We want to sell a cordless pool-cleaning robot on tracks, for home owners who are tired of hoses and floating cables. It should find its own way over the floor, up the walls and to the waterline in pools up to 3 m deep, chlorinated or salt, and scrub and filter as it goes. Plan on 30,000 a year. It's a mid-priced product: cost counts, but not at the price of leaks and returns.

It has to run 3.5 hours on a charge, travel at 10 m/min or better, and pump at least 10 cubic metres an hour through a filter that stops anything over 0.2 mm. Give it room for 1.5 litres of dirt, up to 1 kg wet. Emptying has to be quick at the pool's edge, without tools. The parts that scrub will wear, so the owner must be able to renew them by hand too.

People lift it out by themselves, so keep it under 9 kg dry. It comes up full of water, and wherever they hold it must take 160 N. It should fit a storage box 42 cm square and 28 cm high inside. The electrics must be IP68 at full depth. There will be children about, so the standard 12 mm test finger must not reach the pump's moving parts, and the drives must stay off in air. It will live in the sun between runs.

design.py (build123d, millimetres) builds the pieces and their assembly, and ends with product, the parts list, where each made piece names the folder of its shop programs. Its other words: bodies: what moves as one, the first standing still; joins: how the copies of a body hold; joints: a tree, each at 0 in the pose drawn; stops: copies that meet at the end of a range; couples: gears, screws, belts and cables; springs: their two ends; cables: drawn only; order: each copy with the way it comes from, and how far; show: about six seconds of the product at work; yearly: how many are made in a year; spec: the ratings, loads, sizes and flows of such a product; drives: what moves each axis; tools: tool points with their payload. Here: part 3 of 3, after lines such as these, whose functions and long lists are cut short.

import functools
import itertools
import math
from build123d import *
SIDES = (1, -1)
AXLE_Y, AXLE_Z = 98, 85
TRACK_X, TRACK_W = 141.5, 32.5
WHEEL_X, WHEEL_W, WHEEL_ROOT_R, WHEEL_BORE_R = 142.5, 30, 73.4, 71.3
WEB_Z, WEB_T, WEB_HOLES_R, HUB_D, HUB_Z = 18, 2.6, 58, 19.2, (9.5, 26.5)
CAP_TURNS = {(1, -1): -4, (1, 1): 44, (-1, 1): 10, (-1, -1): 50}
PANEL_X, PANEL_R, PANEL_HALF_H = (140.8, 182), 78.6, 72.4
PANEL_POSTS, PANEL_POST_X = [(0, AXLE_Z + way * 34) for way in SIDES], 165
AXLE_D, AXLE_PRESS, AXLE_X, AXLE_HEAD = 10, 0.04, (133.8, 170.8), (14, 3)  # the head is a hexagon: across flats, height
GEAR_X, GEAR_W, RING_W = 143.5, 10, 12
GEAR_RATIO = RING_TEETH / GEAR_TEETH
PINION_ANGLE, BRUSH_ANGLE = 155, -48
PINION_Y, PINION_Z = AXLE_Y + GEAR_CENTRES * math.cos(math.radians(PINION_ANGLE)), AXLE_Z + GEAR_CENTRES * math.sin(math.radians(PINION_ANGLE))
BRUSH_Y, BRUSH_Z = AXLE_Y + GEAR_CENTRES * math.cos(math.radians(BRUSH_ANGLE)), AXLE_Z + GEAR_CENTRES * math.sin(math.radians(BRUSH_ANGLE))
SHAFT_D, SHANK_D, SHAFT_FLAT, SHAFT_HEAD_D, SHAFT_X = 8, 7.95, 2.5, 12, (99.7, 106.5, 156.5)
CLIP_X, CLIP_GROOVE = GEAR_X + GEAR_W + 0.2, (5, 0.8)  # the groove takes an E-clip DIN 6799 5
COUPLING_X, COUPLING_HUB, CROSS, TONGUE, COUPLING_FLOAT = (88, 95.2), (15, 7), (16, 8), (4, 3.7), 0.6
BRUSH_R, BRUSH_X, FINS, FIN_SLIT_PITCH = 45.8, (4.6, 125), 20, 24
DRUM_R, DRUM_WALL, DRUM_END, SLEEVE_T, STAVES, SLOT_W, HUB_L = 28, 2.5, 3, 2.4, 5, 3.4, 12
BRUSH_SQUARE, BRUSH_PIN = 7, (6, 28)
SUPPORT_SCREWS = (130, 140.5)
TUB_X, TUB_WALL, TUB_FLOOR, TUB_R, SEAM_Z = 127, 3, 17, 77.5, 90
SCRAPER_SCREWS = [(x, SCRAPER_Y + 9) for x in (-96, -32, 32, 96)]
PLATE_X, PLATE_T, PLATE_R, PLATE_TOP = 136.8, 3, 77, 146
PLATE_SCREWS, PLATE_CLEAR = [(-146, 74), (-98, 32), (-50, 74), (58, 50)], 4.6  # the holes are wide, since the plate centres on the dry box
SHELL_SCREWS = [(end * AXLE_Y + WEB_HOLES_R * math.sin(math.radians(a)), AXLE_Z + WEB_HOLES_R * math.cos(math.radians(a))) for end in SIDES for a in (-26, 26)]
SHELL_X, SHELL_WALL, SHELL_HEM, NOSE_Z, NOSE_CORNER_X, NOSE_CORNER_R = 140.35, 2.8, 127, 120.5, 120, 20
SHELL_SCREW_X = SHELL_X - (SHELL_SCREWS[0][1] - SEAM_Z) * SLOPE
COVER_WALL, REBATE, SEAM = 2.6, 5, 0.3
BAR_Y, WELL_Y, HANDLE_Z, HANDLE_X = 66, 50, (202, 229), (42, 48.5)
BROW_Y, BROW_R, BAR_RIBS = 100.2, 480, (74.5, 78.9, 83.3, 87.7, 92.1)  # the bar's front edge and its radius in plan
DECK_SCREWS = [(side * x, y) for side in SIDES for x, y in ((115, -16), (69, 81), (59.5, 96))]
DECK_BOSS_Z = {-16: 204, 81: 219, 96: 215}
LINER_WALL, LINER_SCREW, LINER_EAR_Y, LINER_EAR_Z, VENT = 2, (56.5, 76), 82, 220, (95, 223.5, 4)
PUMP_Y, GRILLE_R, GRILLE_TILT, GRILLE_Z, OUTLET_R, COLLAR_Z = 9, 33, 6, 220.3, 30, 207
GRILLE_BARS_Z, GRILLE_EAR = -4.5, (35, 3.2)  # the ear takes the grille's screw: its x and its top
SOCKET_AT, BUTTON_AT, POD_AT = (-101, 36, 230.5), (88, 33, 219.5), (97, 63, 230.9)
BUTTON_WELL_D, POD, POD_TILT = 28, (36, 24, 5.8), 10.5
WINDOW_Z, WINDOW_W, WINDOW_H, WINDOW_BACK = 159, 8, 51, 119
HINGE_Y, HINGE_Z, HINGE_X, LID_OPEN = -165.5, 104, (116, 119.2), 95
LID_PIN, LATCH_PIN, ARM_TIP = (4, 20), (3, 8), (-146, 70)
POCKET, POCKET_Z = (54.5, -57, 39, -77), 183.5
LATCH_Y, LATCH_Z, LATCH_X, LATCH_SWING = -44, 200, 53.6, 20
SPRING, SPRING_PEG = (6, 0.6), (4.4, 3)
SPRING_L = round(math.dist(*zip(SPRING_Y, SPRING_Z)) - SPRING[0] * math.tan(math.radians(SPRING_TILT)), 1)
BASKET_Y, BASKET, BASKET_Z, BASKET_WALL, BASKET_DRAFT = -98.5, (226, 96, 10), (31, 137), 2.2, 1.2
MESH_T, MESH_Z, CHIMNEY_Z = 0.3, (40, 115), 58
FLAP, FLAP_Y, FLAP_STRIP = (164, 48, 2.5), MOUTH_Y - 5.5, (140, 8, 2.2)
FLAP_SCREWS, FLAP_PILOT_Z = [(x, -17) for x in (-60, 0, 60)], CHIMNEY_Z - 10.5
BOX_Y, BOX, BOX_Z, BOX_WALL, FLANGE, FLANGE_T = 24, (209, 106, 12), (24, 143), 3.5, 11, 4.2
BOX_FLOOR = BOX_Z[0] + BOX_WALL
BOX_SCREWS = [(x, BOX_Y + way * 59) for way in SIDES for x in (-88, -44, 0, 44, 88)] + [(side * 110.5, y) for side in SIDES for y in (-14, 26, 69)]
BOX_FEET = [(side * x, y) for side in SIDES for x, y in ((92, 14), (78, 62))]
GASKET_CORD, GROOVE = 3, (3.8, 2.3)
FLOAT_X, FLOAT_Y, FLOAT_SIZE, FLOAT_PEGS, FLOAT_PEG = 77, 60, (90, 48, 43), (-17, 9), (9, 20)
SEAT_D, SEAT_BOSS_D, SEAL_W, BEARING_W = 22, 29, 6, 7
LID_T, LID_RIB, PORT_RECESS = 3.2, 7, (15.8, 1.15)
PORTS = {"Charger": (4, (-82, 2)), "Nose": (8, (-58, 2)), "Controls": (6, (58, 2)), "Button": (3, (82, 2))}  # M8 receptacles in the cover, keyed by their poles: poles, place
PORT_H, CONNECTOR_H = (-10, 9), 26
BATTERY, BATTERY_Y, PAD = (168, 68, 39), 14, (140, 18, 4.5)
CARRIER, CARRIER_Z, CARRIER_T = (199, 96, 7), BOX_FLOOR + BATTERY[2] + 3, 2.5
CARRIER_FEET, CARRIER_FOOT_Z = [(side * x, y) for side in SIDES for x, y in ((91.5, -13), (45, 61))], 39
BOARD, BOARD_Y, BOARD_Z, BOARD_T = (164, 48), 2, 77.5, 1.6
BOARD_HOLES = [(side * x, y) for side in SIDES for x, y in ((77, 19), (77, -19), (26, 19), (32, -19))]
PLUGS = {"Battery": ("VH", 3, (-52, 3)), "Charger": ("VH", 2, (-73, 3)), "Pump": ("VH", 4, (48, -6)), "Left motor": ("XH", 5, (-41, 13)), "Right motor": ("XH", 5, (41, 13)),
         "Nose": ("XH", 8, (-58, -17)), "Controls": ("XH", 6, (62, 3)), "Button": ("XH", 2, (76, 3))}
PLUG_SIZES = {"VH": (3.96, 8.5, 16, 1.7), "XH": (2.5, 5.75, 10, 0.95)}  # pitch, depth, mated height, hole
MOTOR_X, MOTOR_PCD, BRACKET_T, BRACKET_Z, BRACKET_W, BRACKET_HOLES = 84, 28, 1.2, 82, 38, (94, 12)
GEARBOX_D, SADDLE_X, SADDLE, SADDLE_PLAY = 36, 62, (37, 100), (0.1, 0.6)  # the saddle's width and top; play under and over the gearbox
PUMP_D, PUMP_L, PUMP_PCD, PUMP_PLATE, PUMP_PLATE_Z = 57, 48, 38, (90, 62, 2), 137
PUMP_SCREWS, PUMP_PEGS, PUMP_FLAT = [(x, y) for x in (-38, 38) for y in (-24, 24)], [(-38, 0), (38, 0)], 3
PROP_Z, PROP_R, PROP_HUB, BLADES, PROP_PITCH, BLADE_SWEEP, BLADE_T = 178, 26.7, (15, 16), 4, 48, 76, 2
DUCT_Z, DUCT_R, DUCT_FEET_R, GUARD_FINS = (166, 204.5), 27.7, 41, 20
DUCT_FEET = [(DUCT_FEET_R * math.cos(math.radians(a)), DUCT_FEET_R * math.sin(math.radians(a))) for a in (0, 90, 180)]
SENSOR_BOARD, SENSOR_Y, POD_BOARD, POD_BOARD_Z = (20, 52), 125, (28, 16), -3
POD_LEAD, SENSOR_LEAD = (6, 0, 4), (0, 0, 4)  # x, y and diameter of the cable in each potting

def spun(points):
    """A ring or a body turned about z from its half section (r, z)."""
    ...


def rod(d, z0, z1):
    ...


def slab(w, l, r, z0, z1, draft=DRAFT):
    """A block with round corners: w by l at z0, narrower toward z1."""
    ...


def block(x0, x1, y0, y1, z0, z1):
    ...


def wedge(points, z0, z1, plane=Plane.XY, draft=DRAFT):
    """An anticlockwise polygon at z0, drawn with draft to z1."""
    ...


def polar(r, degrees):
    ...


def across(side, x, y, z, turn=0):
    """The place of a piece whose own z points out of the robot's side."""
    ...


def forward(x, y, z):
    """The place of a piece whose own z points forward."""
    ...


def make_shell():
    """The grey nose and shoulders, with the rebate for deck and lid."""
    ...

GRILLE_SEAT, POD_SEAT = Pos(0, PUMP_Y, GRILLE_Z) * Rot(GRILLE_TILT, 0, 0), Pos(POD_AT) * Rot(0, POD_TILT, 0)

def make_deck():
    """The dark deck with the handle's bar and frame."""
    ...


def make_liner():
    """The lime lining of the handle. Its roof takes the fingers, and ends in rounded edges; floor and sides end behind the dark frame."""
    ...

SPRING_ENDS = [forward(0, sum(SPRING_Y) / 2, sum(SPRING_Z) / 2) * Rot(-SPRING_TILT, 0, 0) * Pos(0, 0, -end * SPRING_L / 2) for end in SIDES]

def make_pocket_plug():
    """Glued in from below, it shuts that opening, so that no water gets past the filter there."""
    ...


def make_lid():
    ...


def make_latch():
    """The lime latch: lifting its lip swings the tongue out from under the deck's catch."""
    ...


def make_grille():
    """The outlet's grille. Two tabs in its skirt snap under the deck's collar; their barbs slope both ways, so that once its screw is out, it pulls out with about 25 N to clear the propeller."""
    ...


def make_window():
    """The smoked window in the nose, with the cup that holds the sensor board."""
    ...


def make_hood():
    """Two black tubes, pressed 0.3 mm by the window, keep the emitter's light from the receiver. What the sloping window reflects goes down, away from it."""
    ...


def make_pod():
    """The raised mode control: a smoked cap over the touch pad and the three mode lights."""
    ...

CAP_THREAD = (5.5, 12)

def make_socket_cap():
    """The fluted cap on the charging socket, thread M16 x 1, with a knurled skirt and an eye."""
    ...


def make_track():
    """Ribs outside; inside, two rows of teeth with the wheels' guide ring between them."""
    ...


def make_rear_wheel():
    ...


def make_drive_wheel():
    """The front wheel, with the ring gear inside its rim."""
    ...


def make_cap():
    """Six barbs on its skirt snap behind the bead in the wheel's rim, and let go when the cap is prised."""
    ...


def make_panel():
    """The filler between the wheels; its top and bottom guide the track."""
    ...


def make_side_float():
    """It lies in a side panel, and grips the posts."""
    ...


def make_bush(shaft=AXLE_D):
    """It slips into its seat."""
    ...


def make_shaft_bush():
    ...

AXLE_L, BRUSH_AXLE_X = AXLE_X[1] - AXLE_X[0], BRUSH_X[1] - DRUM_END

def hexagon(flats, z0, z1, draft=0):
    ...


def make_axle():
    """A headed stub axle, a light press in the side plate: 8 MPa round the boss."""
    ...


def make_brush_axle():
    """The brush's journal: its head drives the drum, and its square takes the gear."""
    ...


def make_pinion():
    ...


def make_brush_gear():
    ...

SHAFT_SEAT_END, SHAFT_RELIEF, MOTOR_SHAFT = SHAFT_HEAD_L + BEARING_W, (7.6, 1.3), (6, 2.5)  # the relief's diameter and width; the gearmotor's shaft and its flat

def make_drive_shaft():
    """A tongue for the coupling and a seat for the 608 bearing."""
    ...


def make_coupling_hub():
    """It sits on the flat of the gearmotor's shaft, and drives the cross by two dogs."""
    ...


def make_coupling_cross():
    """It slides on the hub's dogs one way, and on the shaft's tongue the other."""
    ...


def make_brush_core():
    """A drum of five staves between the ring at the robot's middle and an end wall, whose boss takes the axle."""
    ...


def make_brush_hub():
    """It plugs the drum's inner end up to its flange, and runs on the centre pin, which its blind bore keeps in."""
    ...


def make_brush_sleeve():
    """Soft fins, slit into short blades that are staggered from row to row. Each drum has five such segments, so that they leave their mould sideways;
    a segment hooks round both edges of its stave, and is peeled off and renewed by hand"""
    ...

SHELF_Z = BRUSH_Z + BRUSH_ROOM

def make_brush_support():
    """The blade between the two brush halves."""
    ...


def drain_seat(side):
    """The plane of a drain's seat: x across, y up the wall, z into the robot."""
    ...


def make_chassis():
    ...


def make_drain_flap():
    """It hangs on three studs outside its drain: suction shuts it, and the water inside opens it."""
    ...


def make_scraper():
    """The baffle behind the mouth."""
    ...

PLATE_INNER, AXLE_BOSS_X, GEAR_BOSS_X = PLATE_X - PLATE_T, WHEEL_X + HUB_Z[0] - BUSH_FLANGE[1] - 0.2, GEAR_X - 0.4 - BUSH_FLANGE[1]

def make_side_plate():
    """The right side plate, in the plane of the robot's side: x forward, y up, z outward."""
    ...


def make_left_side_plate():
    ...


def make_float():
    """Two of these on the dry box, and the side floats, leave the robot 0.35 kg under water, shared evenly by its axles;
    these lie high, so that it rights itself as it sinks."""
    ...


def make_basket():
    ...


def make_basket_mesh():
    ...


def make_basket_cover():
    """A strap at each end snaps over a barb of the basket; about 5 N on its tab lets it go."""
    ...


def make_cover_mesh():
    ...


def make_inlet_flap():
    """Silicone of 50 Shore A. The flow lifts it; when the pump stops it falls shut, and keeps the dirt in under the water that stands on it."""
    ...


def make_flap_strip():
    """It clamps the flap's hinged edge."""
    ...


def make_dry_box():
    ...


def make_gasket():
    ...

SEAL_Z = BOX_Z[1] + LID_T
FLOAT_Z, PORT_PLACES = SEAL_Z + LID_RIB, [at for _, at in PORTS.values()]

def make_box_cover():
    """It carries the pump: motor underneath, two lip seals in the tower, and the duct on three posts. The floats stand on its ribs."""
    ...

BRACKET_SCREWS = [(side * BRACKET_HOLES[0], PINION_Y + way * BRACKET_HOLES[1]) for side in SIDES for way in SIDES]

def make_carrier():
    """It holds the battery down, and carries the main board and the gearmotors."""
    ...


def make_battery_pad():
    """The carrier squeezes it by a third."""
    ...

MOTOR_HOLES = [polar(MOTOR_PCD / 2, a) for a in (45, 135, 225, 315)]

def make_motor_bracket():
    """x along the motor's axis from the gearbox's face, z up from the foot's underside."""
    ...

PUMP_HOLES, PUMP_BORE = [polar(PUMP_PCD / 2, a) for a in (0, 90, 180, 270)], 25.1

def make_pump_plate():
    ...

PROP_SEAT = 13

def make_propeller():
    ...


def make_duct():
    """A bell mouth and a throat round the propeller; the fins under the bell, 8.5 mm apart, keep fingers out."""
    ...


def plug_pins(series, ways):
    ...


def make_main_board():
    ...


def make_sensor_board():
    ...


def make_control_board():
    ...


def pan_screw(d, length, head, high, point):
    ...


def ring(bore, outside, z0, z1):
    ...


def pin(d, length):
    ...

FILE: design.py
def grooved_pin(d, length):
    """Three grooves along its outer half raise ridges that bite into the seat; the ridges aren't drawn"""
    with BuildPart() as part:
        add(pin(d, length))
        with PolarLocations(d / 2, 3):
            add(wedge([(-d / 12, 0), (0.1, -d / 12), (0.1, d / 12)], length / 2, length, draft=0), mode=Mode.SUBTRACT)
    return part.part


def make_e_clip():
    with BuildPart() as clip:
        with BuildSketch():
            Circle(5.5)
            Circle(CLIP_GROOVE[0] / 2, mode=Mode.SUBTRACT)
            Polygon((0, -2.06), (2.4, -2.06), (6, -2.4), (6, 2.4), (2.4, 2.06), (0, 2.06), align=None, mode=Mode.SUBTRACT)
            with Locations(polar(2.3, 115), polar(2.3, -115)):
                Circle(1.7, mode=Mode.SUBTRACT)
        extrude(amount=0.7)
    return clip.part


def nut(d, flats, high):
    with BuildPart() as part:
        with BuildSketch():
            RegularPolygon(flats / 2, 6, major_radius=False)
            Circle(d / 2, mode=Mode.SUBTRACT)
        extrude(amount=high)
    return part.part


def make_receptacle():
    """For rear mounting in a 12.3 mm hole, thread M12 x 1; its contacts aren't drawn"""
    low, high = PORT_H
    with BuildPart() as receptacle:
        add(spun([(0, low), (5, low), (5, -3), (6, -3), (6, high), (4, high), (4, high - 6.5), (0, high - 6.5)]))
        add(hexagon(17, -3, 0))
    return receptacle.part


def make_connector():
    """A straight M8 plug, moulded on its lead; it passes the deck's holes and their nuts."""
    with BuildPart() as connector:
        add(spun([(0, -5.5), (3.6, -5.5), (4, -5), (4, 0), (5, 0), (5, 7), (4.5, 7), (4.5, 18), (3, CONNECTOR_H), (0, CONNECTOR_H)]))
    return connector.part


def make_lip_seal():
    """8 x 22 x 6 with a dust lip; its rubber case is 0.3 over size, and its lips are drawn into the shaft."""
    with BuildPart() as seal:
        add(spun([(3.85, 0.2), (4.3, 0), (5.4, 0.5), (7.5, 0.5), (8, 0), (SEAT_D / 2 + 0.15, 0), (SEAT_D / 2 + 0.15, SEAL_W), (9.2, SEAL_W), (9.2, 2), (6.2, 2), (6.2, 5.4), (4.6, 5.4), (3.65, 4.2), (5, 2.4), (5, 1.4)]))
    return seal.part

def make_gearmotor():
    with BuildPart() as motor:
        add(spun([(3.05, 2), (11, 2), (11, 0), (GEARBOX_D / 2, 0), (GEARBOX_D / 2, -26), (16.5, -26), (16.5, -56), (15, -56), (15, -66), (0, -66), (0, -8), (3.05, -8)]))
        with Locations(*MOTOR_HOLES):
            add(rod(3, 0, -7), mode=Mode.SUBTRACT)
    return motor.part


def make_gearmotor_shaft():
    (d, flat), start = MOTOR_SHAFT, COUPLING_X[0] - MOTOR_X
    with BuildPart() as shaft:
        add(rod(d - 0.03, -7.9, start + COUPLING_HUB[1]))
        add(block(-4, 4, flat, 4, start, 16), mode=Mode.SUBTRACT)
    return shaft.part


def make_pump_motor():
    with BuildPart() as motor:
        add(spun([(4.05, 2), (12.5, 2), (12.5, 0), (PUMP_D / 2, 0), (PUMP_D / 2, 3 - PUMP_L), (PUMP_D / 2 - 3, -PUMP_L), (0, -PUMP_L), (0, -42), (4.05, -42), (4.05, -36), (13.3, -36), (13.3, -8), (4.05, -8)]))
        with Locations(*PUMP_HOLES):
            add(rod(4, 0, -7), mode=Mode.SUBTRACT)
    return motor.part


PUMP_SHAFT_L = PROP_Z + PROP_SEAT - PUMP_PLATE_Z


def make_pump_rotor():
    with BuildPart() as rotor:
        add([spun([(0, -41.9), (SHAFT_D / 2, -41.9), (SHAFT_D / 2, PUMP_SHAFT_L - 0.6), (SHAFT_D / 2 - 0.6, PUMP_SHAFT_L), (0, PUMP_SHAFT_L)]), rod(26, -35.8, -8.2)])
        add([block(-5, 5, PUMP_FLAT, 5, PUMP_SHAFT_L - PROP_SEAT - 1, PUMP_SHAFT_L), rod(4, PUMP_SHAFT_L, PUMP_SHAFT_L - 10)], mode=Mode.SUBTRACT)
    return rotor.part


def make_battery():
    """Eighteen 18650 cells in two layers, with the protection board, in shrink sleeve."""
    with BuildPart() as pack:
        with BuildSketch(Plane.XZ):
            with Locations((0, BATTERY[2] / 2)):
                RectangleRounded(BATTERY[0], BATTERY[2], 6)
        extrude(amount=BATTERY[1] / 2, both=True)
    return pack.part


def make_socket():
    with BuildPart() as socket:
        add(spun([(0, -18), (6, -18), (6, -12), (8, -12), (8, 0), (10.7, 0), (10.7, 4), (8, 4), (8, 10.5), (5.5, 10.5), (5.5, 3), (0, 3)]))
        with GridLocations(5, 1, 2, 1):
            add(rod(2, 3, 9))
    return socket.part


def make_button():
    with BuildPart() as button:
        add(spun([(0, -20), (6.5, -20), (6.5, -12), (8, -12), (8, 0), (12, 0), (12, 4), (11, 5), (9.5, 5), (9.5, 4), (9, 4), (9, 6), (6, 7), (0, 7.4)]))
    return button.part


def o_ring(bore, cord):
    with BuildPart() as part:
        Torus((bore + cord) / 2, cord / 2)
    return part.part


def potting(w, l, depth, lead):
    with BuildPart() as resin:
        add(slab(w + 0.5, l + 0.5, 1.3, -depth, 0))
        add(Pos(*lead[:2]) * rod(lead[2] + 0.1, -depth, 0), mode=Mode.SUBTRACT)
    return resin.part


def make_plug(series, ways):
    pitch, deep, high, hole = PLUG_SIZES[series]
    with BuildPart() as plug:
        add(slab(pitch * (ways - 1) + 4.4, deep, 0.5, 0, high - 3, 0))
        add(slab(pitch * (ways - 1) + 3.2, deep - 1.4, 0.5, high - 3, high, 0))
        add(Pos(0, -deep / 2) * slab(pitch * 1.5, 1.6, 0, 2, high - 3, 0))
        add([Pos(x, 0) * rod(hole - 0.15, 0, -3.4) for x in plug_pins(series, ways)])
    return plug.part


def make_desiccant():
    with BuildPart() as bag:
        add(slab(34, 24, 3, 0, 8, 10))
        fillet(bag.edges().group_by(Axis.Z)[-1], 1.2)
    return bag.part


CORNERS = [(side, end) for side in SIDES for end in (1, -1)]  # right front, right rear, left front, left rear
SEAL_X = [SHAFT_X[1] + BEARING_W + k * SEAL_W for k in (0, 1)]
CARRIER_TOP = CARRIER_Z + CARRIER_T
DOWN, UP = (0, 0, -1), (0, 0, 1)
POD_UP = (math.sin(math.radians(POD_TILT)), 0, math.cos(math.radians(POD_TILT)))
OVER = Rot(180, 0, 0)
DRUM_TURN = 61.2  # each drum stands on two rows of fins: it is one flat of the axle's head, and the play of the axle's square, ahead of its gear


def mesh_turn(angle):
    """How a gear stands that meshes with the ring gear in that direction."""
    return angle * (1 - GEAR_RATIO)


def shaft_at(side, x):
    """On a pinion's axis, with the shaft's flat on top."""
    return across(side, x, PINION_Y, PINION_Z, 90 * (1 - side))


def brush_at(side, x, turn=0):
    return across(side, x, BRUSH_Y, BRUSH_Z, mesh_turn(BRUSH_ANGLE) + turn)


def wheel_at(side, end, x, turn=0):
    return across(side, x, end * AXLE_Y, AXLE_Z, turn)


def inward(side, x, y, z):
    return across(side, x, y, z) * OVER


def bracket_at(side):
    return Pos(side * MOTOR_X, PINION_Y, BRACKET_Z) * Rot(0, 0, 90 * (1 - side))


if __name__ == "__main__":
    screw, small_screw, flap_screw = pan_screw(3.5, 13, 6.6, 2.9, 2.8), pan_screw(2.9, 9.5, 5.5, 2.4, 2.3), pan_screw(2.9, 13, 5.5, 2.4, 2.3)
    m3, m4, m4_long, m5 = pan_screw(3, 6, 5.6, 2.4, 0.36), pan_screw(4, 8, 8, 3.1, 0.48), pan_screw(4, 10, 8, 3.1, 0.48), pan_screw(5, 10, 9.5, 3.7, 0.55)
    track, drive_wheel, rear_wheel, cap, panel, bush, axle = make_track(), make_drive_wheel(), make_rear_wheel(), make_cap(), make_panel(), make_bush(), make_axle()
    pinion, brush_gear, shaft, core, hub, sleeve = make_pinion(), make_brush_gear(), make_drive_shaft(), make_brush_core(), make_brush_hub(), make_brush_sleeve()
    gearmotor, motor_shaft, bracket, seal, drain_flap, foam = make_gearmotor(), make_gearmotor_shaft(), make_motor_bracket(), make_lip_seal(), make_drain_flap(), make_float()
    inner_ring, outer_ring, washer = ring(SHAFT_D, 12.5, 0, BEARING_W), ring(12.6, SEAT_D, 0, BEARING_W), ring(5.3, 15, 0, 1.2)
    port_nut, panel_nut, lid_pin, latch_pin = nut(12, 15, 3), nut(16, 19, 3), grooved_pin(*LID_PIN), grooved_pin(*LATCH_PIN)
    side_float, shaft_bush, e_clip, gear_washer, port_seal = make_side_float(), make_shaft_bush(), make_e_clip(), ring(4.3, 12, 0, 1), o_ring(12, 1.5)
    brush_axle, coupling_hub, cross = make_brush_axle(), make_coupling_hub(), make_coupling_cross()
    receptacles = {name: Pos(*at, BOX_Z[1]) * make_receptacle() for name, (_, at) in PORTS.items()}
    connectors = {name: Pos(*at, BOX_Z[1] + PORT_H[1]) * make_connector() for name, (_, at) in PORTS.items()}
    plugs = {name: Pos(x, BOARD_Y + y, BOARD_Z + BOARD_T) * make_plug(series, ways) for name, (series, ways, (x, y)) in PLUGS.items()}
    assembly = Compound(children=[
        Pos(0, 0, 0) * make_chassis(),  # Chassis-1
        *[Pos(drain_seat(side).origin) * drain_flap for side in SIDES],  # Drain flap
        Pos(0, 0, 0) * make_scraper(),  # Scraper-1
        *[Pos(x, y, TUB_FLOOR - 3) * OVER * screw for x, y in SCRAPER_SCREWS],  # Scraper screw
        across(1, 0, 0, 0) * make_side_plate(),  # Right side plate-1
        across(-1, 0, 0, 0) * make_left_side_plate(),  # Left side plate-1
        *[across(side, PLATE_X, y, z) * screw for side in SIDES for y, z in PLATE_SCREWS],  # Side plate screw
        *[across(side, PANEL_X[0], 0, AXLE_Z) * panel for side in SIDES],  # Side panel
        *[across(side, PANEL_X[0], 0, AXLE_Z) * side_float for side in SIDES],  # Side float
        *[inward(side, PANEL_POST_X - 2.5, y, z) * screw for side in SIDES for y, z in PANEL_POSTS],  # Panel screw
        *[wheel_at(*corner, AXLE_X[0]) * axle for corner in CORNERS],  # Stub axle
        *[wheel_at(side, 1, WHEEL_X) * drive_wheel for side in SIDES],  # Drive wheel
        *[wheel_at(side, -1, WHEEL_X) * rear_wheel for side in SIDES],  # Rear wheel
        *[wheel_at(*corner, WHEEL_X + z) * turn * bush for corner in CORNERS for z, turn in zip(HUB_Z, (Pos(), OVER))],  # Bush
        *[inward(side, GEAR_BOSS_X, BRUSH_Y, BRUSH_Z) * bush for side in SIDES],  # Bush
        *[inward(side, GEAR_BOSS_X, PINION_Y, PINION_Z) * shaft_bush for side in SIDES],  # Shaft bush
        *[wheel_at(*corner, AXLE_X[1]) * washer for corner in CORNERS],  # Axle washer
        *[wheel_at(*corner, AXLE_X[1] + 1.2) * m5 for corner in CORNERS],  # Axle screw
        *[wheel_at(*corner, WHEEL_X + WHEEL_W, CAP_TURNS[corner]) * cap for corner in CORNERS],  # Wheel cap
        *[across(side, TRACK_X + TRACK_W / 2, 0, AXLE_Z) * track for side in SIDES],  # Track
        across(1, 0, BRUSH_Y, BRUSH_Z) * make_brush_support(),  # Brush support-1
        across(1, -BRUSH_PIN[1] / 2, BRUSH_Y, BRUSH_Z) * pin(*BRUSH_PIN),  # Brush pin-1
        *[Pos(0, y, SHELF_Z + TUB_WALL) * screw for y in SUPPORT_SCREWS],  # Support screw
        *[brush_at(side, BRUSH_X[0], DRUM_TURN) * core for side in SIDES],  # Brush core
        *[brush_at(side, BRUSH_X[0], DRUM_TURN) * hub for side in SIDES],  # Brush hub
        *[brush_at(side, BRUSH_X[0], DRUM_TURN) * Rot(0, 0, 360 / STAVES * k) * sleeve for side in SIDES for k in range(STAVES)],  # Brush sleeve
        *[brush_at(side, BRUSH_AXLE_X, DRUM_TURN - 60) * brush_axle for side in SIDES],  # Brush axle
        *[brush_at(side, GEAR_X) * brush_gear for side in SIDES],  # Brush gear
        *[brush_at(side, GEAR_X + GEAR_W) * gear_washer for side in SIDES],  # Brush washer
        *[brush_at(side, GEAR_X + GEAR_W + 1) * m4_long for side in SIDES],  # Brush screw
        Pos(0, 0, 0) * make_dry_box(),  # Dry box-1
        *[Pos(x, y, BOX_Z[0] - 2.6) * OVER * screw for x, y in BOX_FEET],  # Box foot screw
        *[shaft_at(side, SHAFT_X[1]) * inner_ring for side in SIDES],  # Bearing inner ring
        *[shaft_at(side, SHAFT_X[1]) * outer_ring for side in SIDES],  # Bearing outer ring
        *[shaft_at(side, x) * seal for side in SIDES for x in SEAL_X],  # Lip seal
        *[Pos(0, PUMP_Y, SEAL_Z + k * SEAL_W) * seal for k in (0, 1)],  # Lip seal
        *[shaft_at(side, SHAFT_X[0]) * shaft for side in SIDES],  # Drive shaft
        *[shaft_at(side, GEAR_X) * pinion for side in SIDES],  # Pinion
        *[shaft_at(side, CLIP_X + 0.05) * e_clip for side in SIDES],  # Pinion clip
        *[shaft_at(side, COUPLING_X[0]) * coupling_hub for side in SIDES],  # Coupling hub
        *[shaft_at(side, COUPLING_X[1]) * cross for side in SIDES],  # Coupling cross
        *[shaft_at(side, MOTOR_X) * gearmotor for side in SIDES],  # Gearmotor
        *[shaft_at(side, MOTOR_X) * motor_shaft for side in SIDES],  # Gearmotor shaft
        *[bracket_at(side) * bracket for side in SIDES],  # Motor bracket
        *[shaft_at(side, MOTOR_X + BRACKET_T) * Pos(*at) * m3 for side in SIDES for at in MOTOR_HOLES],  # Gearmotor screw
        *[Pos(x, y, BRACKET_Z + BRACKET_T) * small_screw for x, y in BRACKET_SCREWS],  # Bracket screw
        Pos(0, BATTERY_Y, BOX_FLOOR) * make_battery(),  # Battery-1
        Pos(0, BATTERY_Y, CARRIER_Z - PAD[2]) * make_battery_pad(),  # Battery pad-1
        Pos(0, 0, 0) * make_carrier(),  # Carrier-1
        *[Pos(x, y, CARRIER_FOOT_Z + CARRIER_T) * screw for x, y in CARRIER_FEET],  # Carrier screw
        Pos(20, 57, CARRIER_TOP) * make_desiccant(),  # Desiccant-1
        Pos(0, BOARD_Y, BOARD_Z) * make_main_board(),  # Main board-1
        *[Pos(x, BOARD_Y + y, BOARD_Z + BOARD_T) * small_screw for x, y in BOARD_HOLES],  # Board screw
        plugs["Battery"],  # Battery plug-1
        plugs["Charger"],  # Charger plug-1
        plugs["Pump"],  # Pump plug-1
        plugs["Left motor"],  # Left motor plug-1
        plugs["Right motor"],  # Right motor plug-1
        plugs["Nose"],  # Nose plug-1
        plugs["Controls"],  # Controls plug-1
        plugs["Button"],  # Button plug-1
        Pos(0, 0, BOX_Z[1] - GROOVE[1] + GASKET_CORD / 2) * make_gasket(),  # Gasket-1
        Pos(0, 0, 0) * make_box_cover(),  # Box cover-1
        *[Pos(x, y, SEAL_Z) * screw for x, y in BOX_SCREWS],  # Cover screw
        receptacles["Charger"],  # Charger receptacle-1
        receptacles["Nose"],  # Nose receptacle-1
        receptacles["Controls"],  # Controls receptacle-1
        receptacles["Button"],  # Button receptacle-1
        connectors["Charger"],  # Charger connector-1
        connectors["Nose"],  # Nose connector-1
        connectors["Controls"],  # Controls connector-1
        connectors["Button"],  # Button connector-1
        *[Pos(x, y, BOX_Z[1] + PORT_RECESS[1] / 2) * port_seal for x, y in PORT_PLACES],  # Receptacle seal
        *[Pos(x, y, SEAL_Z) * port_nut for x, y in PORT_PLACES],  # Receptacle nut
        *[Pos(side * FLOAT_X, FLOAT_Y, FLOAT_Z) * Rot(0, 0, 90 * (1 - side)) * foam for side in SIDES],  # Float
        Pos(0, PUMP_Y, PUMP_PLATE_Z) * make_pump_plate(),  # Pump plate-1
        Pos(0, PUMP_Y, PUMP_PLATE_Z) * make_pump_motor(),  # Pump motor-1
        Pos(0, PUMP_Y, PUMP_PLATE_Z) * make_pump_rotor(),  # Pump rotor-1
        *[Pos(x, PUMP_Y + y, PUMP_PLATE_Z + PUMP_PLATE[2]) * m4 for x, y in PUMP_HOLES],  # Pump motor screw
        *[Pos(x, PUMP_Y + y, PUMP_PLATE_Z) * OVER * screw for x, y in PUMP_SCREWS],  # Pump plate screw
        Pos(0, PUMP_Y, PROP_Z) * make_propeller(),  # Propeller-1
        Pos(0, PUMP_Y, PROP_Z + PROP_HUB[1]) * m4_long,  # Propeller screw-1
        Pos(0, PUMP_Y, DUCT_Z[0]) * make_duct(),  # Duct-1
        *[Pos(x, PUMP_Y + y, DUCT_Z[0] + 2.6) * screw for x, y in DUCT_FEET],  # Duct screw
        Pos(0, 0, 0) * make_shell(),  # Shell-1
        *[across(side, SHELL_SCREW_X, y, z) * screw for side in SIDES for y, z in SHELL_SCREWS],  # Shell screw
        Pos(0, 0, 0) * make_window(),  # Nose window-1
        Pos(0, 0, 0) * make_hood(),  # Sensor hood-1
        forward(0, SENSOR_Y, WINDOW_Z) * make_sensor_board(),  # Sensor board-1
        forward(0, SENSOR_Y, WINDOW_Z) * potting(*SENSOR_BOARD, SENSOR_Y - WINDOW_BACK, SENSOR_LEAD),  # Sensor potting-1
        Pos(0, 0, 0) * make_deck(),  # Deck-1
        *[Pos(x, y, DECK_BOSS_Z[y] - SHELL_WALL) * OVER * screw for x, y in DECK_SCREWS],  # Deck screw
        Pos(0, 0, 0) * make_liner(),  # Handle liner-1
        *[Pos(side * LINER_SCREW[0], LINER_SCREW[1], LINER_EAR_Z - 2) * OVER * small_screw for side in SIDES],  # Liner screw
        Pos(0, PUMP_Y, GRILLE_Z) * make_grille(),  # Grille-1
        Pos(GRILLE_EAR[0], PUMP_Y, GRILLE_Z + GRILLE_EAR[1]) * small_screw,  # Grille screw-1
        Pos(SOCKET_AT) * make_socket(),  # Charging socket-1
        Pos(SOCKET_AT) * Pos(0, 0, 4.75) * o_ring(16, 2),  # Cap seal-1
        Pos(SOCKET_AT) * Rot(0, 0, 20) * make_socket_cap(),  # Socket cap-1
        Pos(BUTTON_AT) * make_button(),  # Power button-1
        *[Pos(at) * Pos(0, 0, -COVER_WALL - 3) * panel_nut for at in (SOCKET_AT, BUTTON_AT)],  # Panel nut
        POD_SEAT * make_pod(),  # Mode pod-1
        POD_SEAT * Pos(0, 0, POD_BOARD_Z) * make_control_board(),  # Control board-1
        POD_SEAT * Pos(0, 0, POD_BOARD_Z) * potting(*POD_BOARD, 4, POD_LEAD),  # Control potting-1
        Pos(0, 0, 0) * make_basket(),  # Basket-1
        Pos(0, 0, 0) * make_basket_mesh(),  # Basket mesh-1
        Pos(0, FLAP_Y, CHIMNEY_Z) * make_inlet_flap(),  # Inlet flap-1
        Pos(0, FLAP_Y + FLAP_SCREWS[0][1], CHIMNEY_Z + FLAP[2]) * make_flap_strip(),  # Flap strip-1
        *[Pos(x, FLAP_Y + y, CHIMNEY_Z + FLAP[2] + FLAP_STRIP[2]) * flap_screw for x, y in FLAP_SCREWS],  # Flap screw
        Pos(0, BASKET_Y, BASKET_Z[1]) * make_basket_cover(),  # Basket cover-1
        Pos(0, BASKET_Y, BASKET_Z[1]) * make_cover_mesh(),  # Cover mesh-1
        Pos(0, 0, 0) * make_lid(),  # Lid-1
        Pos(0, 0, 0) * make_pocket_plug(),  # Pocket plug-1
        *[across(side, HINGE_X[0], HINGE_Y, HINGE_Z) * lid_pin for side in SIDES],  # Lid pin
        Pos(0, 0, 0) * make_latch(),  # Latch-1
        *[across(side, POCKET[0] - 3.5, LATCH_Y, LATCH_Z) * latch_pin for side in SIDES],  # Latch pin
        SPRING_ENDS[0] * ring(SPRING[0] - 2 * SPRING[1], SPRING[0], 0, SPRING_L),  # Latch spring-1
    ])


def copies(name, first, last=None):
    return [f"{name}-{k}" for k in range(first, (last or first) + 1)]


def made(name, material, finish, **more):
    return {name: {"folder": name.lower().replace(" ", "_"), "material": material, "finish": finish, **more}}


def bought(name, what, **more):
    return {name: {"bought": what, **more}}


def thread(male, d, pitch, start, end):
    return {"male": male, "d": d, "pitch": pitch, "from": start, "to": end}


def put(names, way=UP, travel=40):
    return {"put": names if isinstance(names, list) else [names], "from": way, "travel": travel}


def first(name):
    return {"put": [name]}


BLACK, DARK, GREY, LIME, WHITE, RUBBER, STEEL = "#1e1e20 plastic", "#2c2c30 plastic", "#767c86 plastic", "#b8cc10 plastic", "white plastic", "#26252a rubber", "stainless steel"
GEARMOTOR = "DC gear motor 36 mm, 24 V 10 W 140 rpm (51:1), with Hall encoder"
PUMP_MOTOR = "brushless motor 57 mm, 24 V 55 W 3600 rpm, with built-in speed-holding driver and a 54 mm stainless shaft"
HANDS = (("right", 1, 1), ("left", -1, 2))  # name, side, number of its copies

pieces = {}
for entry in (
        made("Chassis", "ABS", BLACK), made("Right side plate", "ABS", BLACK), made("Left side plate", "ABS", BLACK), made("Side panel", "ASA", DARK),
        made("Shell", "ASA", GREY), made("Deck", "ASA", DARK), made("Lid", "ASA", DARK), made("Pocket plug", "ASA", DARK), made("Handle liner", "ASA", LIME), made("Latch", "ASA", LIME),
        made("Grille", "ASA", BLACK), made("Nose window", "PC", "#14141c translucent plastic"), made("Mode pod", "PC", "#18181c translucent plastic"),
        made("Sensor hood", "silicone", "#1e1e20 rubber"), made("Socket cap", "ASA", BLACK, threads=[thread(False, 16, 1, *([0, 0, z] for z in CAP_THREAD))]),
        made("Track", "TPU", RUBBER), made("Drive wheel", "acetal (POM)", BLACK), made("Rear wheel", "acetal (POM)", BLACK), made("Wheel cap", "ASA", "#333238 plastic"),
        made("Bush", "acetal (POM)", WHITE), made("Shaft bush", "acetal (POM)", WHITE), made("Pinion", "acetal (POM)", WHITE), made("Brush gear", "acetal (POM)", WHITE),
        made("Stub axle", "stainless steel 316", STEEL), made("Brush axle", "stainless steel 316", STEEL), made("Drive shaft", "stainless steel 316", STEEL),
        made("Coupling hub", "sintered steel", "steel"), made("Coupling cross", "acetal (POM)", WHITE),
        made("Brush core", "ABS", BLACK), made("Brush hub", "acetal (POM)", BLACK), made("Brush sleeve", "TPE", RUBBER), made("Brush support", "acetal (POM)", BLACK),
        made("Drain flap", "silicone", "#1e1e20 rubber"), made("Inlet flap", "silicone", "white rubber"), made("Scraper", "TPE", RUBBER), made("Float", "foam", "white"), made("Side float", "foam", "black"),
        made("Basket", "PP", WHITE), made("Basket cover", "PP", WHITE), made("Flap strip", "PP", WHITE),
        made("Dry box", "PC-ABS V0", BLACK), made("Box cover", "PC-ABS V0", BLACK), made("Gasket", "silicone", "red rubber"), made("Carrier", "ABS V0", WHITE), made("Battery pad", "foam", "black"),
        made("Motor bracket", "galvanised steel DX51D", "zinc steel"), made("Pump plate", "galvanised steel DX51D", "zinc steel"),
        made("Propeller", "PA6-GF30", BLACK), made("Duct", "ABS", BLACK), made("Latch spring", "stainless steel 316", STEEL),
        made("Main board", "FR4", "green"), made("Sensor board", "FR4", "green"), made("Control board", "FR4", "green"),
        *(bought(name, GEARMOTOR, material="steel", finish="steel", grams=grams, threads=threads) for name, grams, threads in (
            ("Gearmotor", 315, [thread(False, 3, 0.5, [*at, 0], [*at, -7]) for at in MOTOR_HOLES]), ("Gearmotor shaft", 5, []))),
        *(bought(name, PUMP_MOTOR, material="steel", finish=finish, grams=grams, threads=threads) for name, finish, grams, threads in (
            ("Pump motor", "black paint", 430, [thread(False, 4, 0.7, [*at, 0], [*at, -7]) for at in PUMP_HOLES]),
            ("Pump rotor", STEEL, 130, [thread(False, 4, 0.7, [0, 0, PUMP_SHAFT_L], [0, 0, PUMP_SHAFT_L - 10])]))),
        bought("Battery", "lithium-ion pack 6S3P 21.6 V 7.8 Ah, with protection board and 10k thermistor", finish="blue plastic", grams=950),
        bought("Charging socket", "sealed charging socket M16x1, 2 poles 5 A, IP68, with potted lead to its M8 plug", finish=BLACK, material="PA6", grams=14, threads=[thread(True, 16, 1, [0, 0, 4], [0, 0, 10.5]), thread(True, 16, 1, [0, 0, 0], [0, 0, -12])]),
        bought("Power button", "latching push button M16x1, 36 V 2 A, IP68, with potted lead to its M8 plug", finish=DARK, material="PA6", grams=14, threads=[thread(True, 16, 1, [0, 0, 0], [0, 0, -12])]),
        bought("Panel nut", "panel nut M16x1, 19 across flats", finish=BLACK, material="PA6", threads=[thread(False, 16, 1, [0, 0, 0], [0, 0, 3])]),
        bought("Lip seal", "double-lip shaft seal 8x22x6 NBR, with stainless spring, packed with waterproof grease", finish="black rubber", material="rubber NBR", grams=3),
        *(bought(name, "PP filter mesh, 180 um", finish="light grey", material="PP", flexible=True, grams=grams) for name, grams in (("Basket mesh", 6), ("Cover mesh", 2))),
        *(bought(name, "PU potting resin", finish="black", material="resin") for name in ("Sensor potting", "Control potting")),
        *(bought(f"{name} plug", f"JST {series} header with keyed plug, {ways} ways, {10 if series == 'VH' else 3} A", finish=WHITE, material="PA6", grams=ways / 2) for name, (series, ways, _) in PLUGS.items()),
        bought("Desiccant", "silica gel bag 5 g", finish="white", material="fabric", grams=5),
        bought("Bearing inner ring", "BEARING 608"), bought("Bearing outer ring", "BEARING 608"), bought("Cap seal", "ORING 16x2"),
        *(bought(f"{name} receptacle", f"M8 panel receptacle, {poles} poles {4 if poles < 5 else 1.5} A, IP68, rear mounting M12x1, with 200 mm lead", finish=BLACK, material="PA6", grams=7,
                 threads=[thread(True, 12, 1, [0, 0, 0], [0, 0, PORT_H[1]]), thread(False, 8, 1, [0, 0, PORT_H[1]], [0, 0, PORT_H[1] - 6.5])]) for name, (poles, _) in PORTS.items()),
        *(bought(f"{name} connector", f"M8 cable plug, {poles} poles {4 if poles < 5 else 1.5} A, IP68, moulded on its lead", finish=BLACK, material="PA6", grams=5,
                 threads=[thread(True, 8, 1, [0, 0, 0], [0, 0, -5.5])]) for name, (poles, _) in PORTS.items()),
        bought("Receptacle nut", "panel nut M12x1, 15 across flats", finish=BLACK, material="PA6", threads=[thread(False, 12, 1, [0, 0, 0], [0, 0, 3])]), bought("Receptacle seal", "ORING 12x1.5"),
        # All metric screws have a locking patch, which their sizes don't name
        *(bought(name, size, finish=STEEL, material="stainless steel 316") for size, names in {
            "TAPPING 3.5x13": ("Scraper screw", "Side plate screw", "Panel screw", "Support screw", "Box foot screw", "Carrier screw", "Cover screw", "Pump plate screw", "Duct screw", "Shell screw", "Deck screw"),
            "TAPPING 2.9x9.5": ("Bracket screw", "Board screw", "Liner screw", "Grille screw"), "TAPPING 2.9x13": ("Flap screw",), "ISO7045 M3x6": ("Gearmotor screw",), "ISO7045 M4x8": ("Pump motor screw",),
            "ISO7045 M4x10": ("Propeller screw", "Brush screw"), "ISO7045 M5x10": ("Axle screw",), "large washer ISO 7093 M5, stainless A4": ("Axle washer",), "large washer ISO 7093 M4, stainless A4": ("Brush washer",),
            "DIN6799 5": ("Pinion clip",), "ISO2338 6x28": ("Brush pin",), "grooved pin ISO 8745 4x20, stainless A4": ("Lid pin",), "grooved pin ISO 8745 3x8, stainless A4": ("Latch pin",)}.items() for name in names)):
    pieces |= entry

bodies = {"chassis": ["Chassis-1"], "propeller": ["Propeller-1", "Propeller screw-1", "Pump rotor-1"], "lid": ["Lid-1", "Pocket plug-1", "Latch spring-1", *copies("Latch pin", 1, 2)], "latch": ["Latch-1"],
          "basket": ["Basket-1", "Basket mesh-1", "Inlet flap-1", "Flap strip-1", *copies("Flap screw", 1, 3), "Basket cover-1", "Cover mesh-1"]}
joints = [
    {"name": "pump", "type": "hinge", "on": "chassis", "moves": "propeller", "at": [0, PUMP_Y, PROP_Z], "axis": UP},
    {"name": "lid", "type": "hinge", "on": "chassis", "moves": "lid", "at": [0, HINGE_Y, HINGE_Z], "axis": [1, 0, 0], "range": [0, LID_OPEN], "after": {"latch": LATCH_SWING}, "holds_by": ["Latch-1", "Deck-1"]},
    {"name": "latch", "type": "hinge", "on": "lid", "moves": "latch", "at": [0, LATCH_Y, LATCH_Z], "axis": [-1, 0, 0], "range": [0, LATCH_SWING]},
    {"name": "basket", "type": "slide", "on": "chassis", "moves": "basket", "at": [0, BASKET_Y, BASKET_Z[0]], "axis": UP, "range": [0, 150], "comes_out": True, "holds_by": "hand", "after": {"lid": LID_OPEN}}]
joins = [["Brush pin-1", "Brush support-1", "press"], ["Grille-1", "Deck-1", "snap"], ["Pocket plug-1", "Lid-1", "glue"], ["Nose window-1", "Shell-1", "glue"], ["Mode pod-1", "Deck-1", "glue"],
         ["Sensor potting-1", "Nose window-1", "glue"], ["Sensor potting-1", "Sensor board-1", "glue"], ["Control potting-1", "Mode pod-1", "glue"], ["Control potting-1", "Control board-1", "glue"],
         ["Battery pad-1", "Carrier-1", "glue"], ["Desiccant-1", "Carrier-1", "glue"], ["Lip seal-5", "Box cover-1", "press"], ["Lip seal-6", "Box cover-1", "press"],
         ["Basket mesh-1", "Basket-1", "weld"], ["Cover mesh-1", "Basket cover-1", "weld"], ["Basket cover-1", "Basket-1", "snap"]]
joins += [[f"{name} plug-1", "Main board-1", "solder"] for name in PLUGS]
couples, drives, side_steps, wheel_steps, shaft_steps, motor_steps = [], [], [], [], [], []

for hand, side, n in HANDS:
    plate, out, back = f"{hand.capitalize()} side plate-1", (side, 0, 0), (-side, 0, 0)
    two, four = (2 * n - 1, 2 * n), (4 * n - 3, 4 * n)
    for wheel, name, corner, end in ((f"Drive wheel-{n}", f"{hand} track", two[0], 1), (f"Rear wheel-{n}", f"{hand} rear wheel", two[1], -1)):
        bushes, wheel_cap = copies("Bush", 2 * corner - 1, 2 * corner), f"Wheel cap-{corner}"
        bodies[name] = [wheel, wheel_cap, *bushes]
        joints.append({"name": name, "type": "hinge", "on": "chassis", "moves": name, "at": [side * (TRACK_X + TRACK_W / 2), end * AXLE_Y, AXLE_Z], "axis": [-1, 0, 0]})
        joins += [[wheel_cap, wheel, "snap"], [f"Stub axle-{corner}", plate, "press"]]
        wheel_steps += [{"group": name, "steps": [first(wheel), put(bushes[0], back, 20), put(bushes[1], out, 20)]}, put(f"@{name}", out),
                        put(f"Axle washer-{corner}", out, 20), put(f"Axle screw-{corner}", out, 20), put(wheel_cap, out, 20)]
    wheel_steps.append({"put": [f"Track-{n}"], "in_place": "wound"})
    bodies[f"{hand} pinion"] = [f"{name}-{n}" for name in ("Pinion", "Pinion clip", "Drive shaft", "Coupling cross", "Coupling hub", "Gearmotor shaft", "Bearing inner ring")]
    sleeves = copies("Brush sleeve", STAVES * (n - 1) + 1, STAVES * n)
    bodies[f"{hand} brush"] = [*(f"Brush {name}-{n}" for name in ("core", "hub", "axle", "gear", "washer", "screw")), *sleeves]
    joints += [{"name": f"{hand} {name}", "type": "hinge", "on": "chassis", "moves": f"{hand} {name}", "at": [side * x, y, z], "axis": [-1, 0, 0]}
               for name, x, y, z in (("pinion", SHAFT_X[1], PINION_Y, PINION_Z), ("brush", sum(BRUSH_X) / 2, BRUSH_Y, BRUSH_Z))]
    couples += [{"follows": f"{hand} pinion", "drive": f"{hand} track", "ratio": GEAR_RATIO, "between": [f"Pinion-{n}", f"Drive wheel-{n}"]},
                {"follows": f"{hand} brush", "drive": f"{hand} track", "ratio": GEAR_RATIO, "between": [f"Brush gear-{n}", f"Drive wheel-{n}"]},
                {"follows": f"{hand} rear wheel", "drive": f"{hand} track", "between": [f"Rear wheel-{n}", f"Drive wheel-{n}"], "belt": f"Track-{n}"}]
    # The encoder holds the gearbox to 103 rpm, where it gives 0.6 N m; after the ring gear's 4.6, 22.5 rpm on a 158 mm pitch circle is 11.2 m/min. The bridge limits the peak.
    drives.append({"joint": f"{hand} track", "by": [f"Gearmotor-{n}", f"Gearmotor shaft-{n}"], "rated": 2.4, "peak": 4.3, "speed": 135})
    joins += [[a, b, "press"] for a, b in (
        (f"Bearing inner ring-{n}", f"Drive shaft-{n}"), (f"Bearing outer ring-{n}", "Dry box-1"), *((seal, "Dry box-1") for seal in copies("Lip seal", *two)),
        (f"Brush axle-{n}", f"Brush core-{n}"), (f"Lid pin-{n}", plate), (f"Latch pin-{n}", "Lid-1"), (f"Float-{n}", "Box cover-1"), (f"Side float-{n}", plate))]
    joins += [[f"Drain flap-{n}", "Chassis-1", "snap"], [f"Pinion clip-{n}", f"Drive shaft-{n}", "snap"], *([sleeve, f"Brush core-{n}", "snap"] for sleeve in sleeves)]
    # The bearing is pressed on to its shaft on the bench, then by its outer ring against the box's shoulder; the seals follow over a sleeve that covers flat and groove.
    shaft_steps += [{"group": f"{hand} shaft", "steps": [first(f"Drive shaft-{n}"), put([f"Bearing inner ring-{n}", f"Bearing outer ring-{n}"], out, 55)]}, put(f"@{hand} shaft", out, 40),
                    *(put(seal, out, 50) for seal in copies("Lip seal", *two))]
    motor_steps += [{"group": f"{hand} motor", "steps": [{"put": [f"Gearmotor-{n}", f"Gearmotor shaft-{n}"]}, put(f"Motor bracket-{n}", out, 25), put(copies("Gearmotor screw", *four), out, 20),
                                                         put(f"Coupling hub-{n}", out, 15), put(f"Coupling cross-{n}", out, 15)]},
                    {"put": [f"@{hand} motor"], "path": [[-side * 11, 0, 0], [0, 0, 70]]}, put(copies("Bracket screw", *two), UP, 80)]
    sleeve_steps = [put(sleeve, (0, *polar(1, mesh_turn(BRUSH_ANGLE) + DRUM_TURN + side * 360 / STAVES * k)), 20) for k, sleeve in enumerate(sleeves)]
    side_steps += [{"group": f"{hand} brush", "steps": [first(f"Brush core-{n}"), put(f"Brush axle-{n}", back, 160), put(f"Brush hub-{n}", back, 20), *sleeve_steps]}, put(f"@{hand} brush", out, 140),
                   {"group": f"{hand} side", "steps": [first(plate), put(copies("Stub axle", *two), back, 50), put([f"Bush-{8 + n}", f"Shaft bush-{n}"], out, 20), put(f"Side float-{n}", out, 35), put(f"Side panel-{n}", out, 45), put(copies("Panel screw", *two), back, 55)]},
                   put(f"@{hand} side", out), put(copies("Side plate screw", *four), out, 60), put([f"Pinion-{n}", f"Brush gear-{n}"], out),
                   put(f"Pinion clip-{n}", (0, -side, 0), 12), put(f"Brush washer-{n}", out, 20), put(f"Brush screw-{n}", out, 25)]
# Its driver holds the propeller to 2520 rpm, which moves 11.5 m3/h
drives.append({"joint": "pump", "by": ["Pump motor-1", "Pump rotor-1"], "rated": 0.14, "peak": 0.28, "speed": 15120})

order = [
    {"group": "pump", "steps": [{"put": ["Pump motor-1", "Pump rotor-1"]}, put("Pump plate-1", UP, 60), put(copies("Pump motor screw", 1, 4), UP, 60)]},
    {"group": "cover", "steps": [first("Box cover-1"), put("Lip seal-5"), put("Lip seal-6"), put(copies("Receptacle seal", 1, 4), DOWN), put([f"{name} receptacle-1" for name in PORTS], DOWN),
                                 put(copies("Receptacle nut", 1, 4)), put("@pump", DOWN, 60), put(copies("Pump plate screw", 1, 4), DOWN, 70)]},
    {"group": "board", "steps": [first("Main board-1"), put([f"{name} plug-1" for name in PLUGS])]},
    {"group": "carrier", "steps": [first("Carrier-1"), put("Battery pad-1", DOWN), put("Desiccant-1")]},
    {"group": "box", "steps": [first("Dry box-1"), put("Battery-1", UP, 130), put("@carrier", UP, 120), put(copies("Carrier screw", 1, 4), UP, 130), put("@board", UP, 80), put(copies("Board screw", 1, 8), UP, 90),
                               *shaft_steps, *motor_steps, put("Gasket-1"), put("@cover", UP, 70), put(copies("Cover screw", 1, 16), UP, 70),
                               put("Propeller-1"), put("Propeller screw-1"), put("Duct-1"), put(copies("Duct screw", 1, 3), UP, 60), put(copies("Float", 1, 2))]},
    first("Chassis-1"), put(copies("Drain flap", 1, 2), (0, -1, 0)), put("Scraper-1", DOWN), put(copies("Scraper screw", 1, 4), DOWN),
    {"group": "support", "steps": [first("Brush support-1"), put("Brush pin-1", (1, 0, 0))]}, put("@support", DOWN, 90), put(copies("Support screw", 1, 2)),
    put("@box", UP, 140), put(copies("Box foot screw", 1, 4), DOWN), *side_steps,
    {"group": "pod", "steps": [first("Mode pod-1"), put("Control board-1", [-v for v in POD_UP], 15), {"put": ["Control potting-1"], "in_place": "poured"}]},
    {"group": "deck", "steps": [first("Deck-1"), put("Handle liner-1", DOWN, 60), put(copies("Liner screw", 1, 2), DOWN, 50), put(["Charging socket-1", "Power button-1"]), put("@pod", POD_UP), put(copies("Panel nut", 1, 2), DOWN, 50)]},
    {"group": "window", "steps": [first("Nose window-1"), put("Sensor hood-1", (0, -1, 0), 35), put("Sensor board-1", (0, -1, 0), 15), {"put": ["Sensor potting-1"], "in_place": "poured"}]},
    {"group": "top", "steps": [first("Shell-1"), put("@window", (0, -1, 0)), put("@deck", UP, 60), put(copies("Deck screw", 1, 6), DOWN, 130)]},
    put([f"{name} connector-1" for name in PORTS], UP, 20), put("@top", UP, 130), *(put(copies("Shell screw", 4 * n - 3, 4 * n), (side, 0, 0), 60) for _, side, n in HANDS),
    put("Grille-1"), put("Grille screw-1"), put("Cap seal-1"), put("Socket cap-1"),
    {"group": "basket cover", "steps": [first("Basket cover-1"), put("Cover mesh-1", DOWN)]},
    {"group": "basket", "steps": [first("Basket-1"), put("Basket mesh-1", UP, 110), put("Inlet flap-1", UP, 100), put("Flap strip-1", UP, 100), put(copies("Flap screw", 1, 3), UP, 100), put("@basket cover")]}, put("@basket", UP, 200),
    {"group": "lid", "steps": [first("Lid-1"), put("Pocket plug-1", DOWN), put("Latch spring-1", (0, 1, 0), 45), put("Latch-1"), *(put(f"Latch pin-{n}", (side, 0, 0), 90) for _, side, n in HANDS)]},
    {"put": ["@lid"], "path": [[0, -5, 0], [0, 0, 170]]}, *(put(f"Lid pin-{n}", (side, 0, 0), 60) for _, side, n in HANDS), *wheel_steps]


def cable(d, *points):
    return {"d": d, "finish": "black rubber", "through": [["chassis", list(at), list(Vector(way).normalized())] for at, way in points]}


def plug_top(name):
    series, _, (x, y) = PLUGS[name]
    return x, BOARD_Y + y, BOARD_Z + BOARD_T + PLUG_SIZES[series][2]


def coil(x, y, r, start, quarters, z0, z1):
    """A loop of slack about an upright axis: so many quarter turns from the angle start."""
    way, n = math.copysign(1, quarters), abs(quarters)
    angles = [start + 90 * way * k for k in range(n + 1)]
    return [(Vector(x, y, z0 + (z1 - z0) * k / n) + Vector(*polar(r, a)), (*polar(n * r * math.pi / 2, a + 90 * way), z1 - z0)) for k, a in enumerate(angles)]


def in_box(name, *loop):
    """From a plug round its loop to the receptacle."""
    return cable(3, (plug_top(name), UP), *coil(*loop), ((*PORTS[name][1], BOX_Z[1] + PORT_H[0]), UP))


def on_box(name, d, loop, *onward):
    """From a connector round its loop, and on to the top."""
    return cable(d, ((*PORTS[name][1], BOX_Z[1] + PORT_H[1] + CONNECTOR_H), UP), *coil(*loop), *onward)


def into_pod():
    return [((POD_SEAT * Pos(*POD_LEAD[:2], z)).position, POD_UP) for z in (POD_BOARD_Z - 8, POD_BOARD_Z)]


AHEAD, BEHIND, RIGHT, LEFT = (0, 1, 0), (0, -1, 0), (1, 0, 0), (-1, 0, 0)
# Supply: the battery gives 21.6 V (25.2 V full) at 3 A, 6 A peak, through its own protection and a 7 A fuse on the main board.
# Rails on the main board: 21.6 V, switched by the power button through a MOSFET, for the drives; from it or from the charger 3.3 V 0.5 A, by a step-down converter, for the logic.
# Each gearmotor (0.67 A, 1.14 A peak) has a DRV8871 bridge, and its Hall encoder an input of the controller, by one five-core cable.
# The pump motor (2.1 A, 4 A peak) has its own driver, fed and commanded by one four-core cable.
# The charging socket (25.2 V 2.5 A) feeds the battery through a diode and a MOSFET, which the pack's thermistor shuts below 0 and above 45 C.
# The button (two cores), the mode pod (six) and the nose with its wall and water sensors (eight) each have their own lead. Out of the water the drives stay off.
# The button cuts the drives, and the logic too unless the charger is on. No cable crosses a joint.
# Each lead of the top ends in an M8 connector outside the box. Its loop lets the top be raised 130 mm to reach that; the loops inside let the box's cover be raised 100 mm to reach the plugs.
cables = [
    cable(4, ((-52, 29.4, BOX_FLOOR + BATTERY[2]), UP), ((-52, 29.4, 97), UP), ((-52, 17.2, 109.2), BEHIND), ((-52, 5, 97), DOWN), (plug_top("Battery"), DOWN)),
    *(cable(3.5, ((side * 33, PINION_Y - 16.5, PINION_Z), (side * 0.45, -1, 0)), (plug_top(f"{hand.capitalize()} motor"), DOWN)) for hand, side, _ in HANDS),
    cable(4.5, ((26.5, PUMP_Y - 10.5, 116), (1, -0.4, 0)), ((52, -15, 110), (1, -0.2, -0.35)), ((80, -18, 100), RIGHT), ((95, -18, 115), UP), ((80, -18, 130), LEFT), ((59, -9, 124), (-1, 0.55, -0.7)),
          ((48, -4, 105), DOWN), (plug_top("Pump"), DOWN)),
    in_box("Charger", -60, -2, 13, 210, 7, 110, 120), in_box("Nose", -87, -11, 11, 105, 6, 105, 118),
    in_box("Controls", 79, -6, 14, 105, -7, 107, 116), in_box("Button", 56, 15, 12, 30, 6, 110, 115),
    on_box("Charger", 4, (-105, 7, 15, 270, -5, 196, 182), (Vector(SOCKET_AT) - Vector(0, 0, 18), UP)),
    on_box("Nose", SENSOR_LEAD[2], (-98, -6, 28, 330, -3, 202, 182), ((-28, 35, 186), (1, 1, -0.1)), *(((0, y, WINDOW_Z), AHEAD) for y in (WINDOW_BACK - 15, SENSOR_Y))),
    on_box("Controls", POD_LEAD[2], (105, -13, 21, 30, -3, 198, 202), ((99, 46, 202), AHEAD), *into_pod()),
    on_box("Button", 3, (95, -13, 12, 45, -7, 199, 164), (Vector(BUTTON_AT) - Vector(0, 0, 20), UP))]

product = {
    "name": "Cordless tracked pool cleaner",
    "yearly": 30000,
    "pieces": pieces,
    "bodies": bodies,
    "joins": joins,
    "joints": joints,
    "couples": couples,
    "drives": drives,
    "stops": [{"joint": "lid", "at": LID_OPEN, "between": ["Lid-1", "Right side plate-1"]}, {"joint": "latch", "at": 0, "between": ["Latch-1", "Lid-1"]},
              {"joint": "latch", "at": LATCH_SWING, "between": ["Latch-1", "Lid-1"]}, {"joint": "basket", "at": 0, "between": ["Basket-1", "Chassis-1"]}],
    "springs": [{"copy": "Latch spring-1", "from": ["lid", list(SPRING_ENDS[0].position)], "to": ["latch", list(SPRING_ENDS[1].position)]}],
    "tools": [{"on": "Basket-1", "at": [0, BASKET_Y, CHIMNEY_Z], "payload_kg": 1}],
    "cables": cables,
    "order": order,
    "show": [{"move": {"right track": 240, "left track": 240, "pump": 3600}, "seconds": 2, "steady": True},
             {"move": {"right track": 360, "left track": 120, "pump": 5400}, "seconds": 1, "steady": True},
             {"move": {"latch": LATCH_SWING}, "seconds": 0.4}, {"move": {"lid": LID_OPEN}, "seconds": 1}, {"move": {"basket": 150}, "seconds": 1},
             {"move": {"basket": 0}, "seconds": 0.8}, {"move": {"lid": 0}, "seconds": 0.8}, {"move": {"latch": 0}, "seconds": 0.3}],
    # 65 W is the full load; the 168 Wh last 3.5 hours at the 48 W of an average run. Pulled out full of water, the robot hangs 160 N on its handle.
    "spec": {"size": [364, 361, 251], "grams": 7800, "volts": 21.6, "watts": 65, "ip": 68, "run_hours": 3.5,
             "loads": [{"on": "Deck-1", "newtons": 160, "way": UP, "at": [0, BAR_RIBS[2], HANDLE_Z[1] + 5]}]},
}
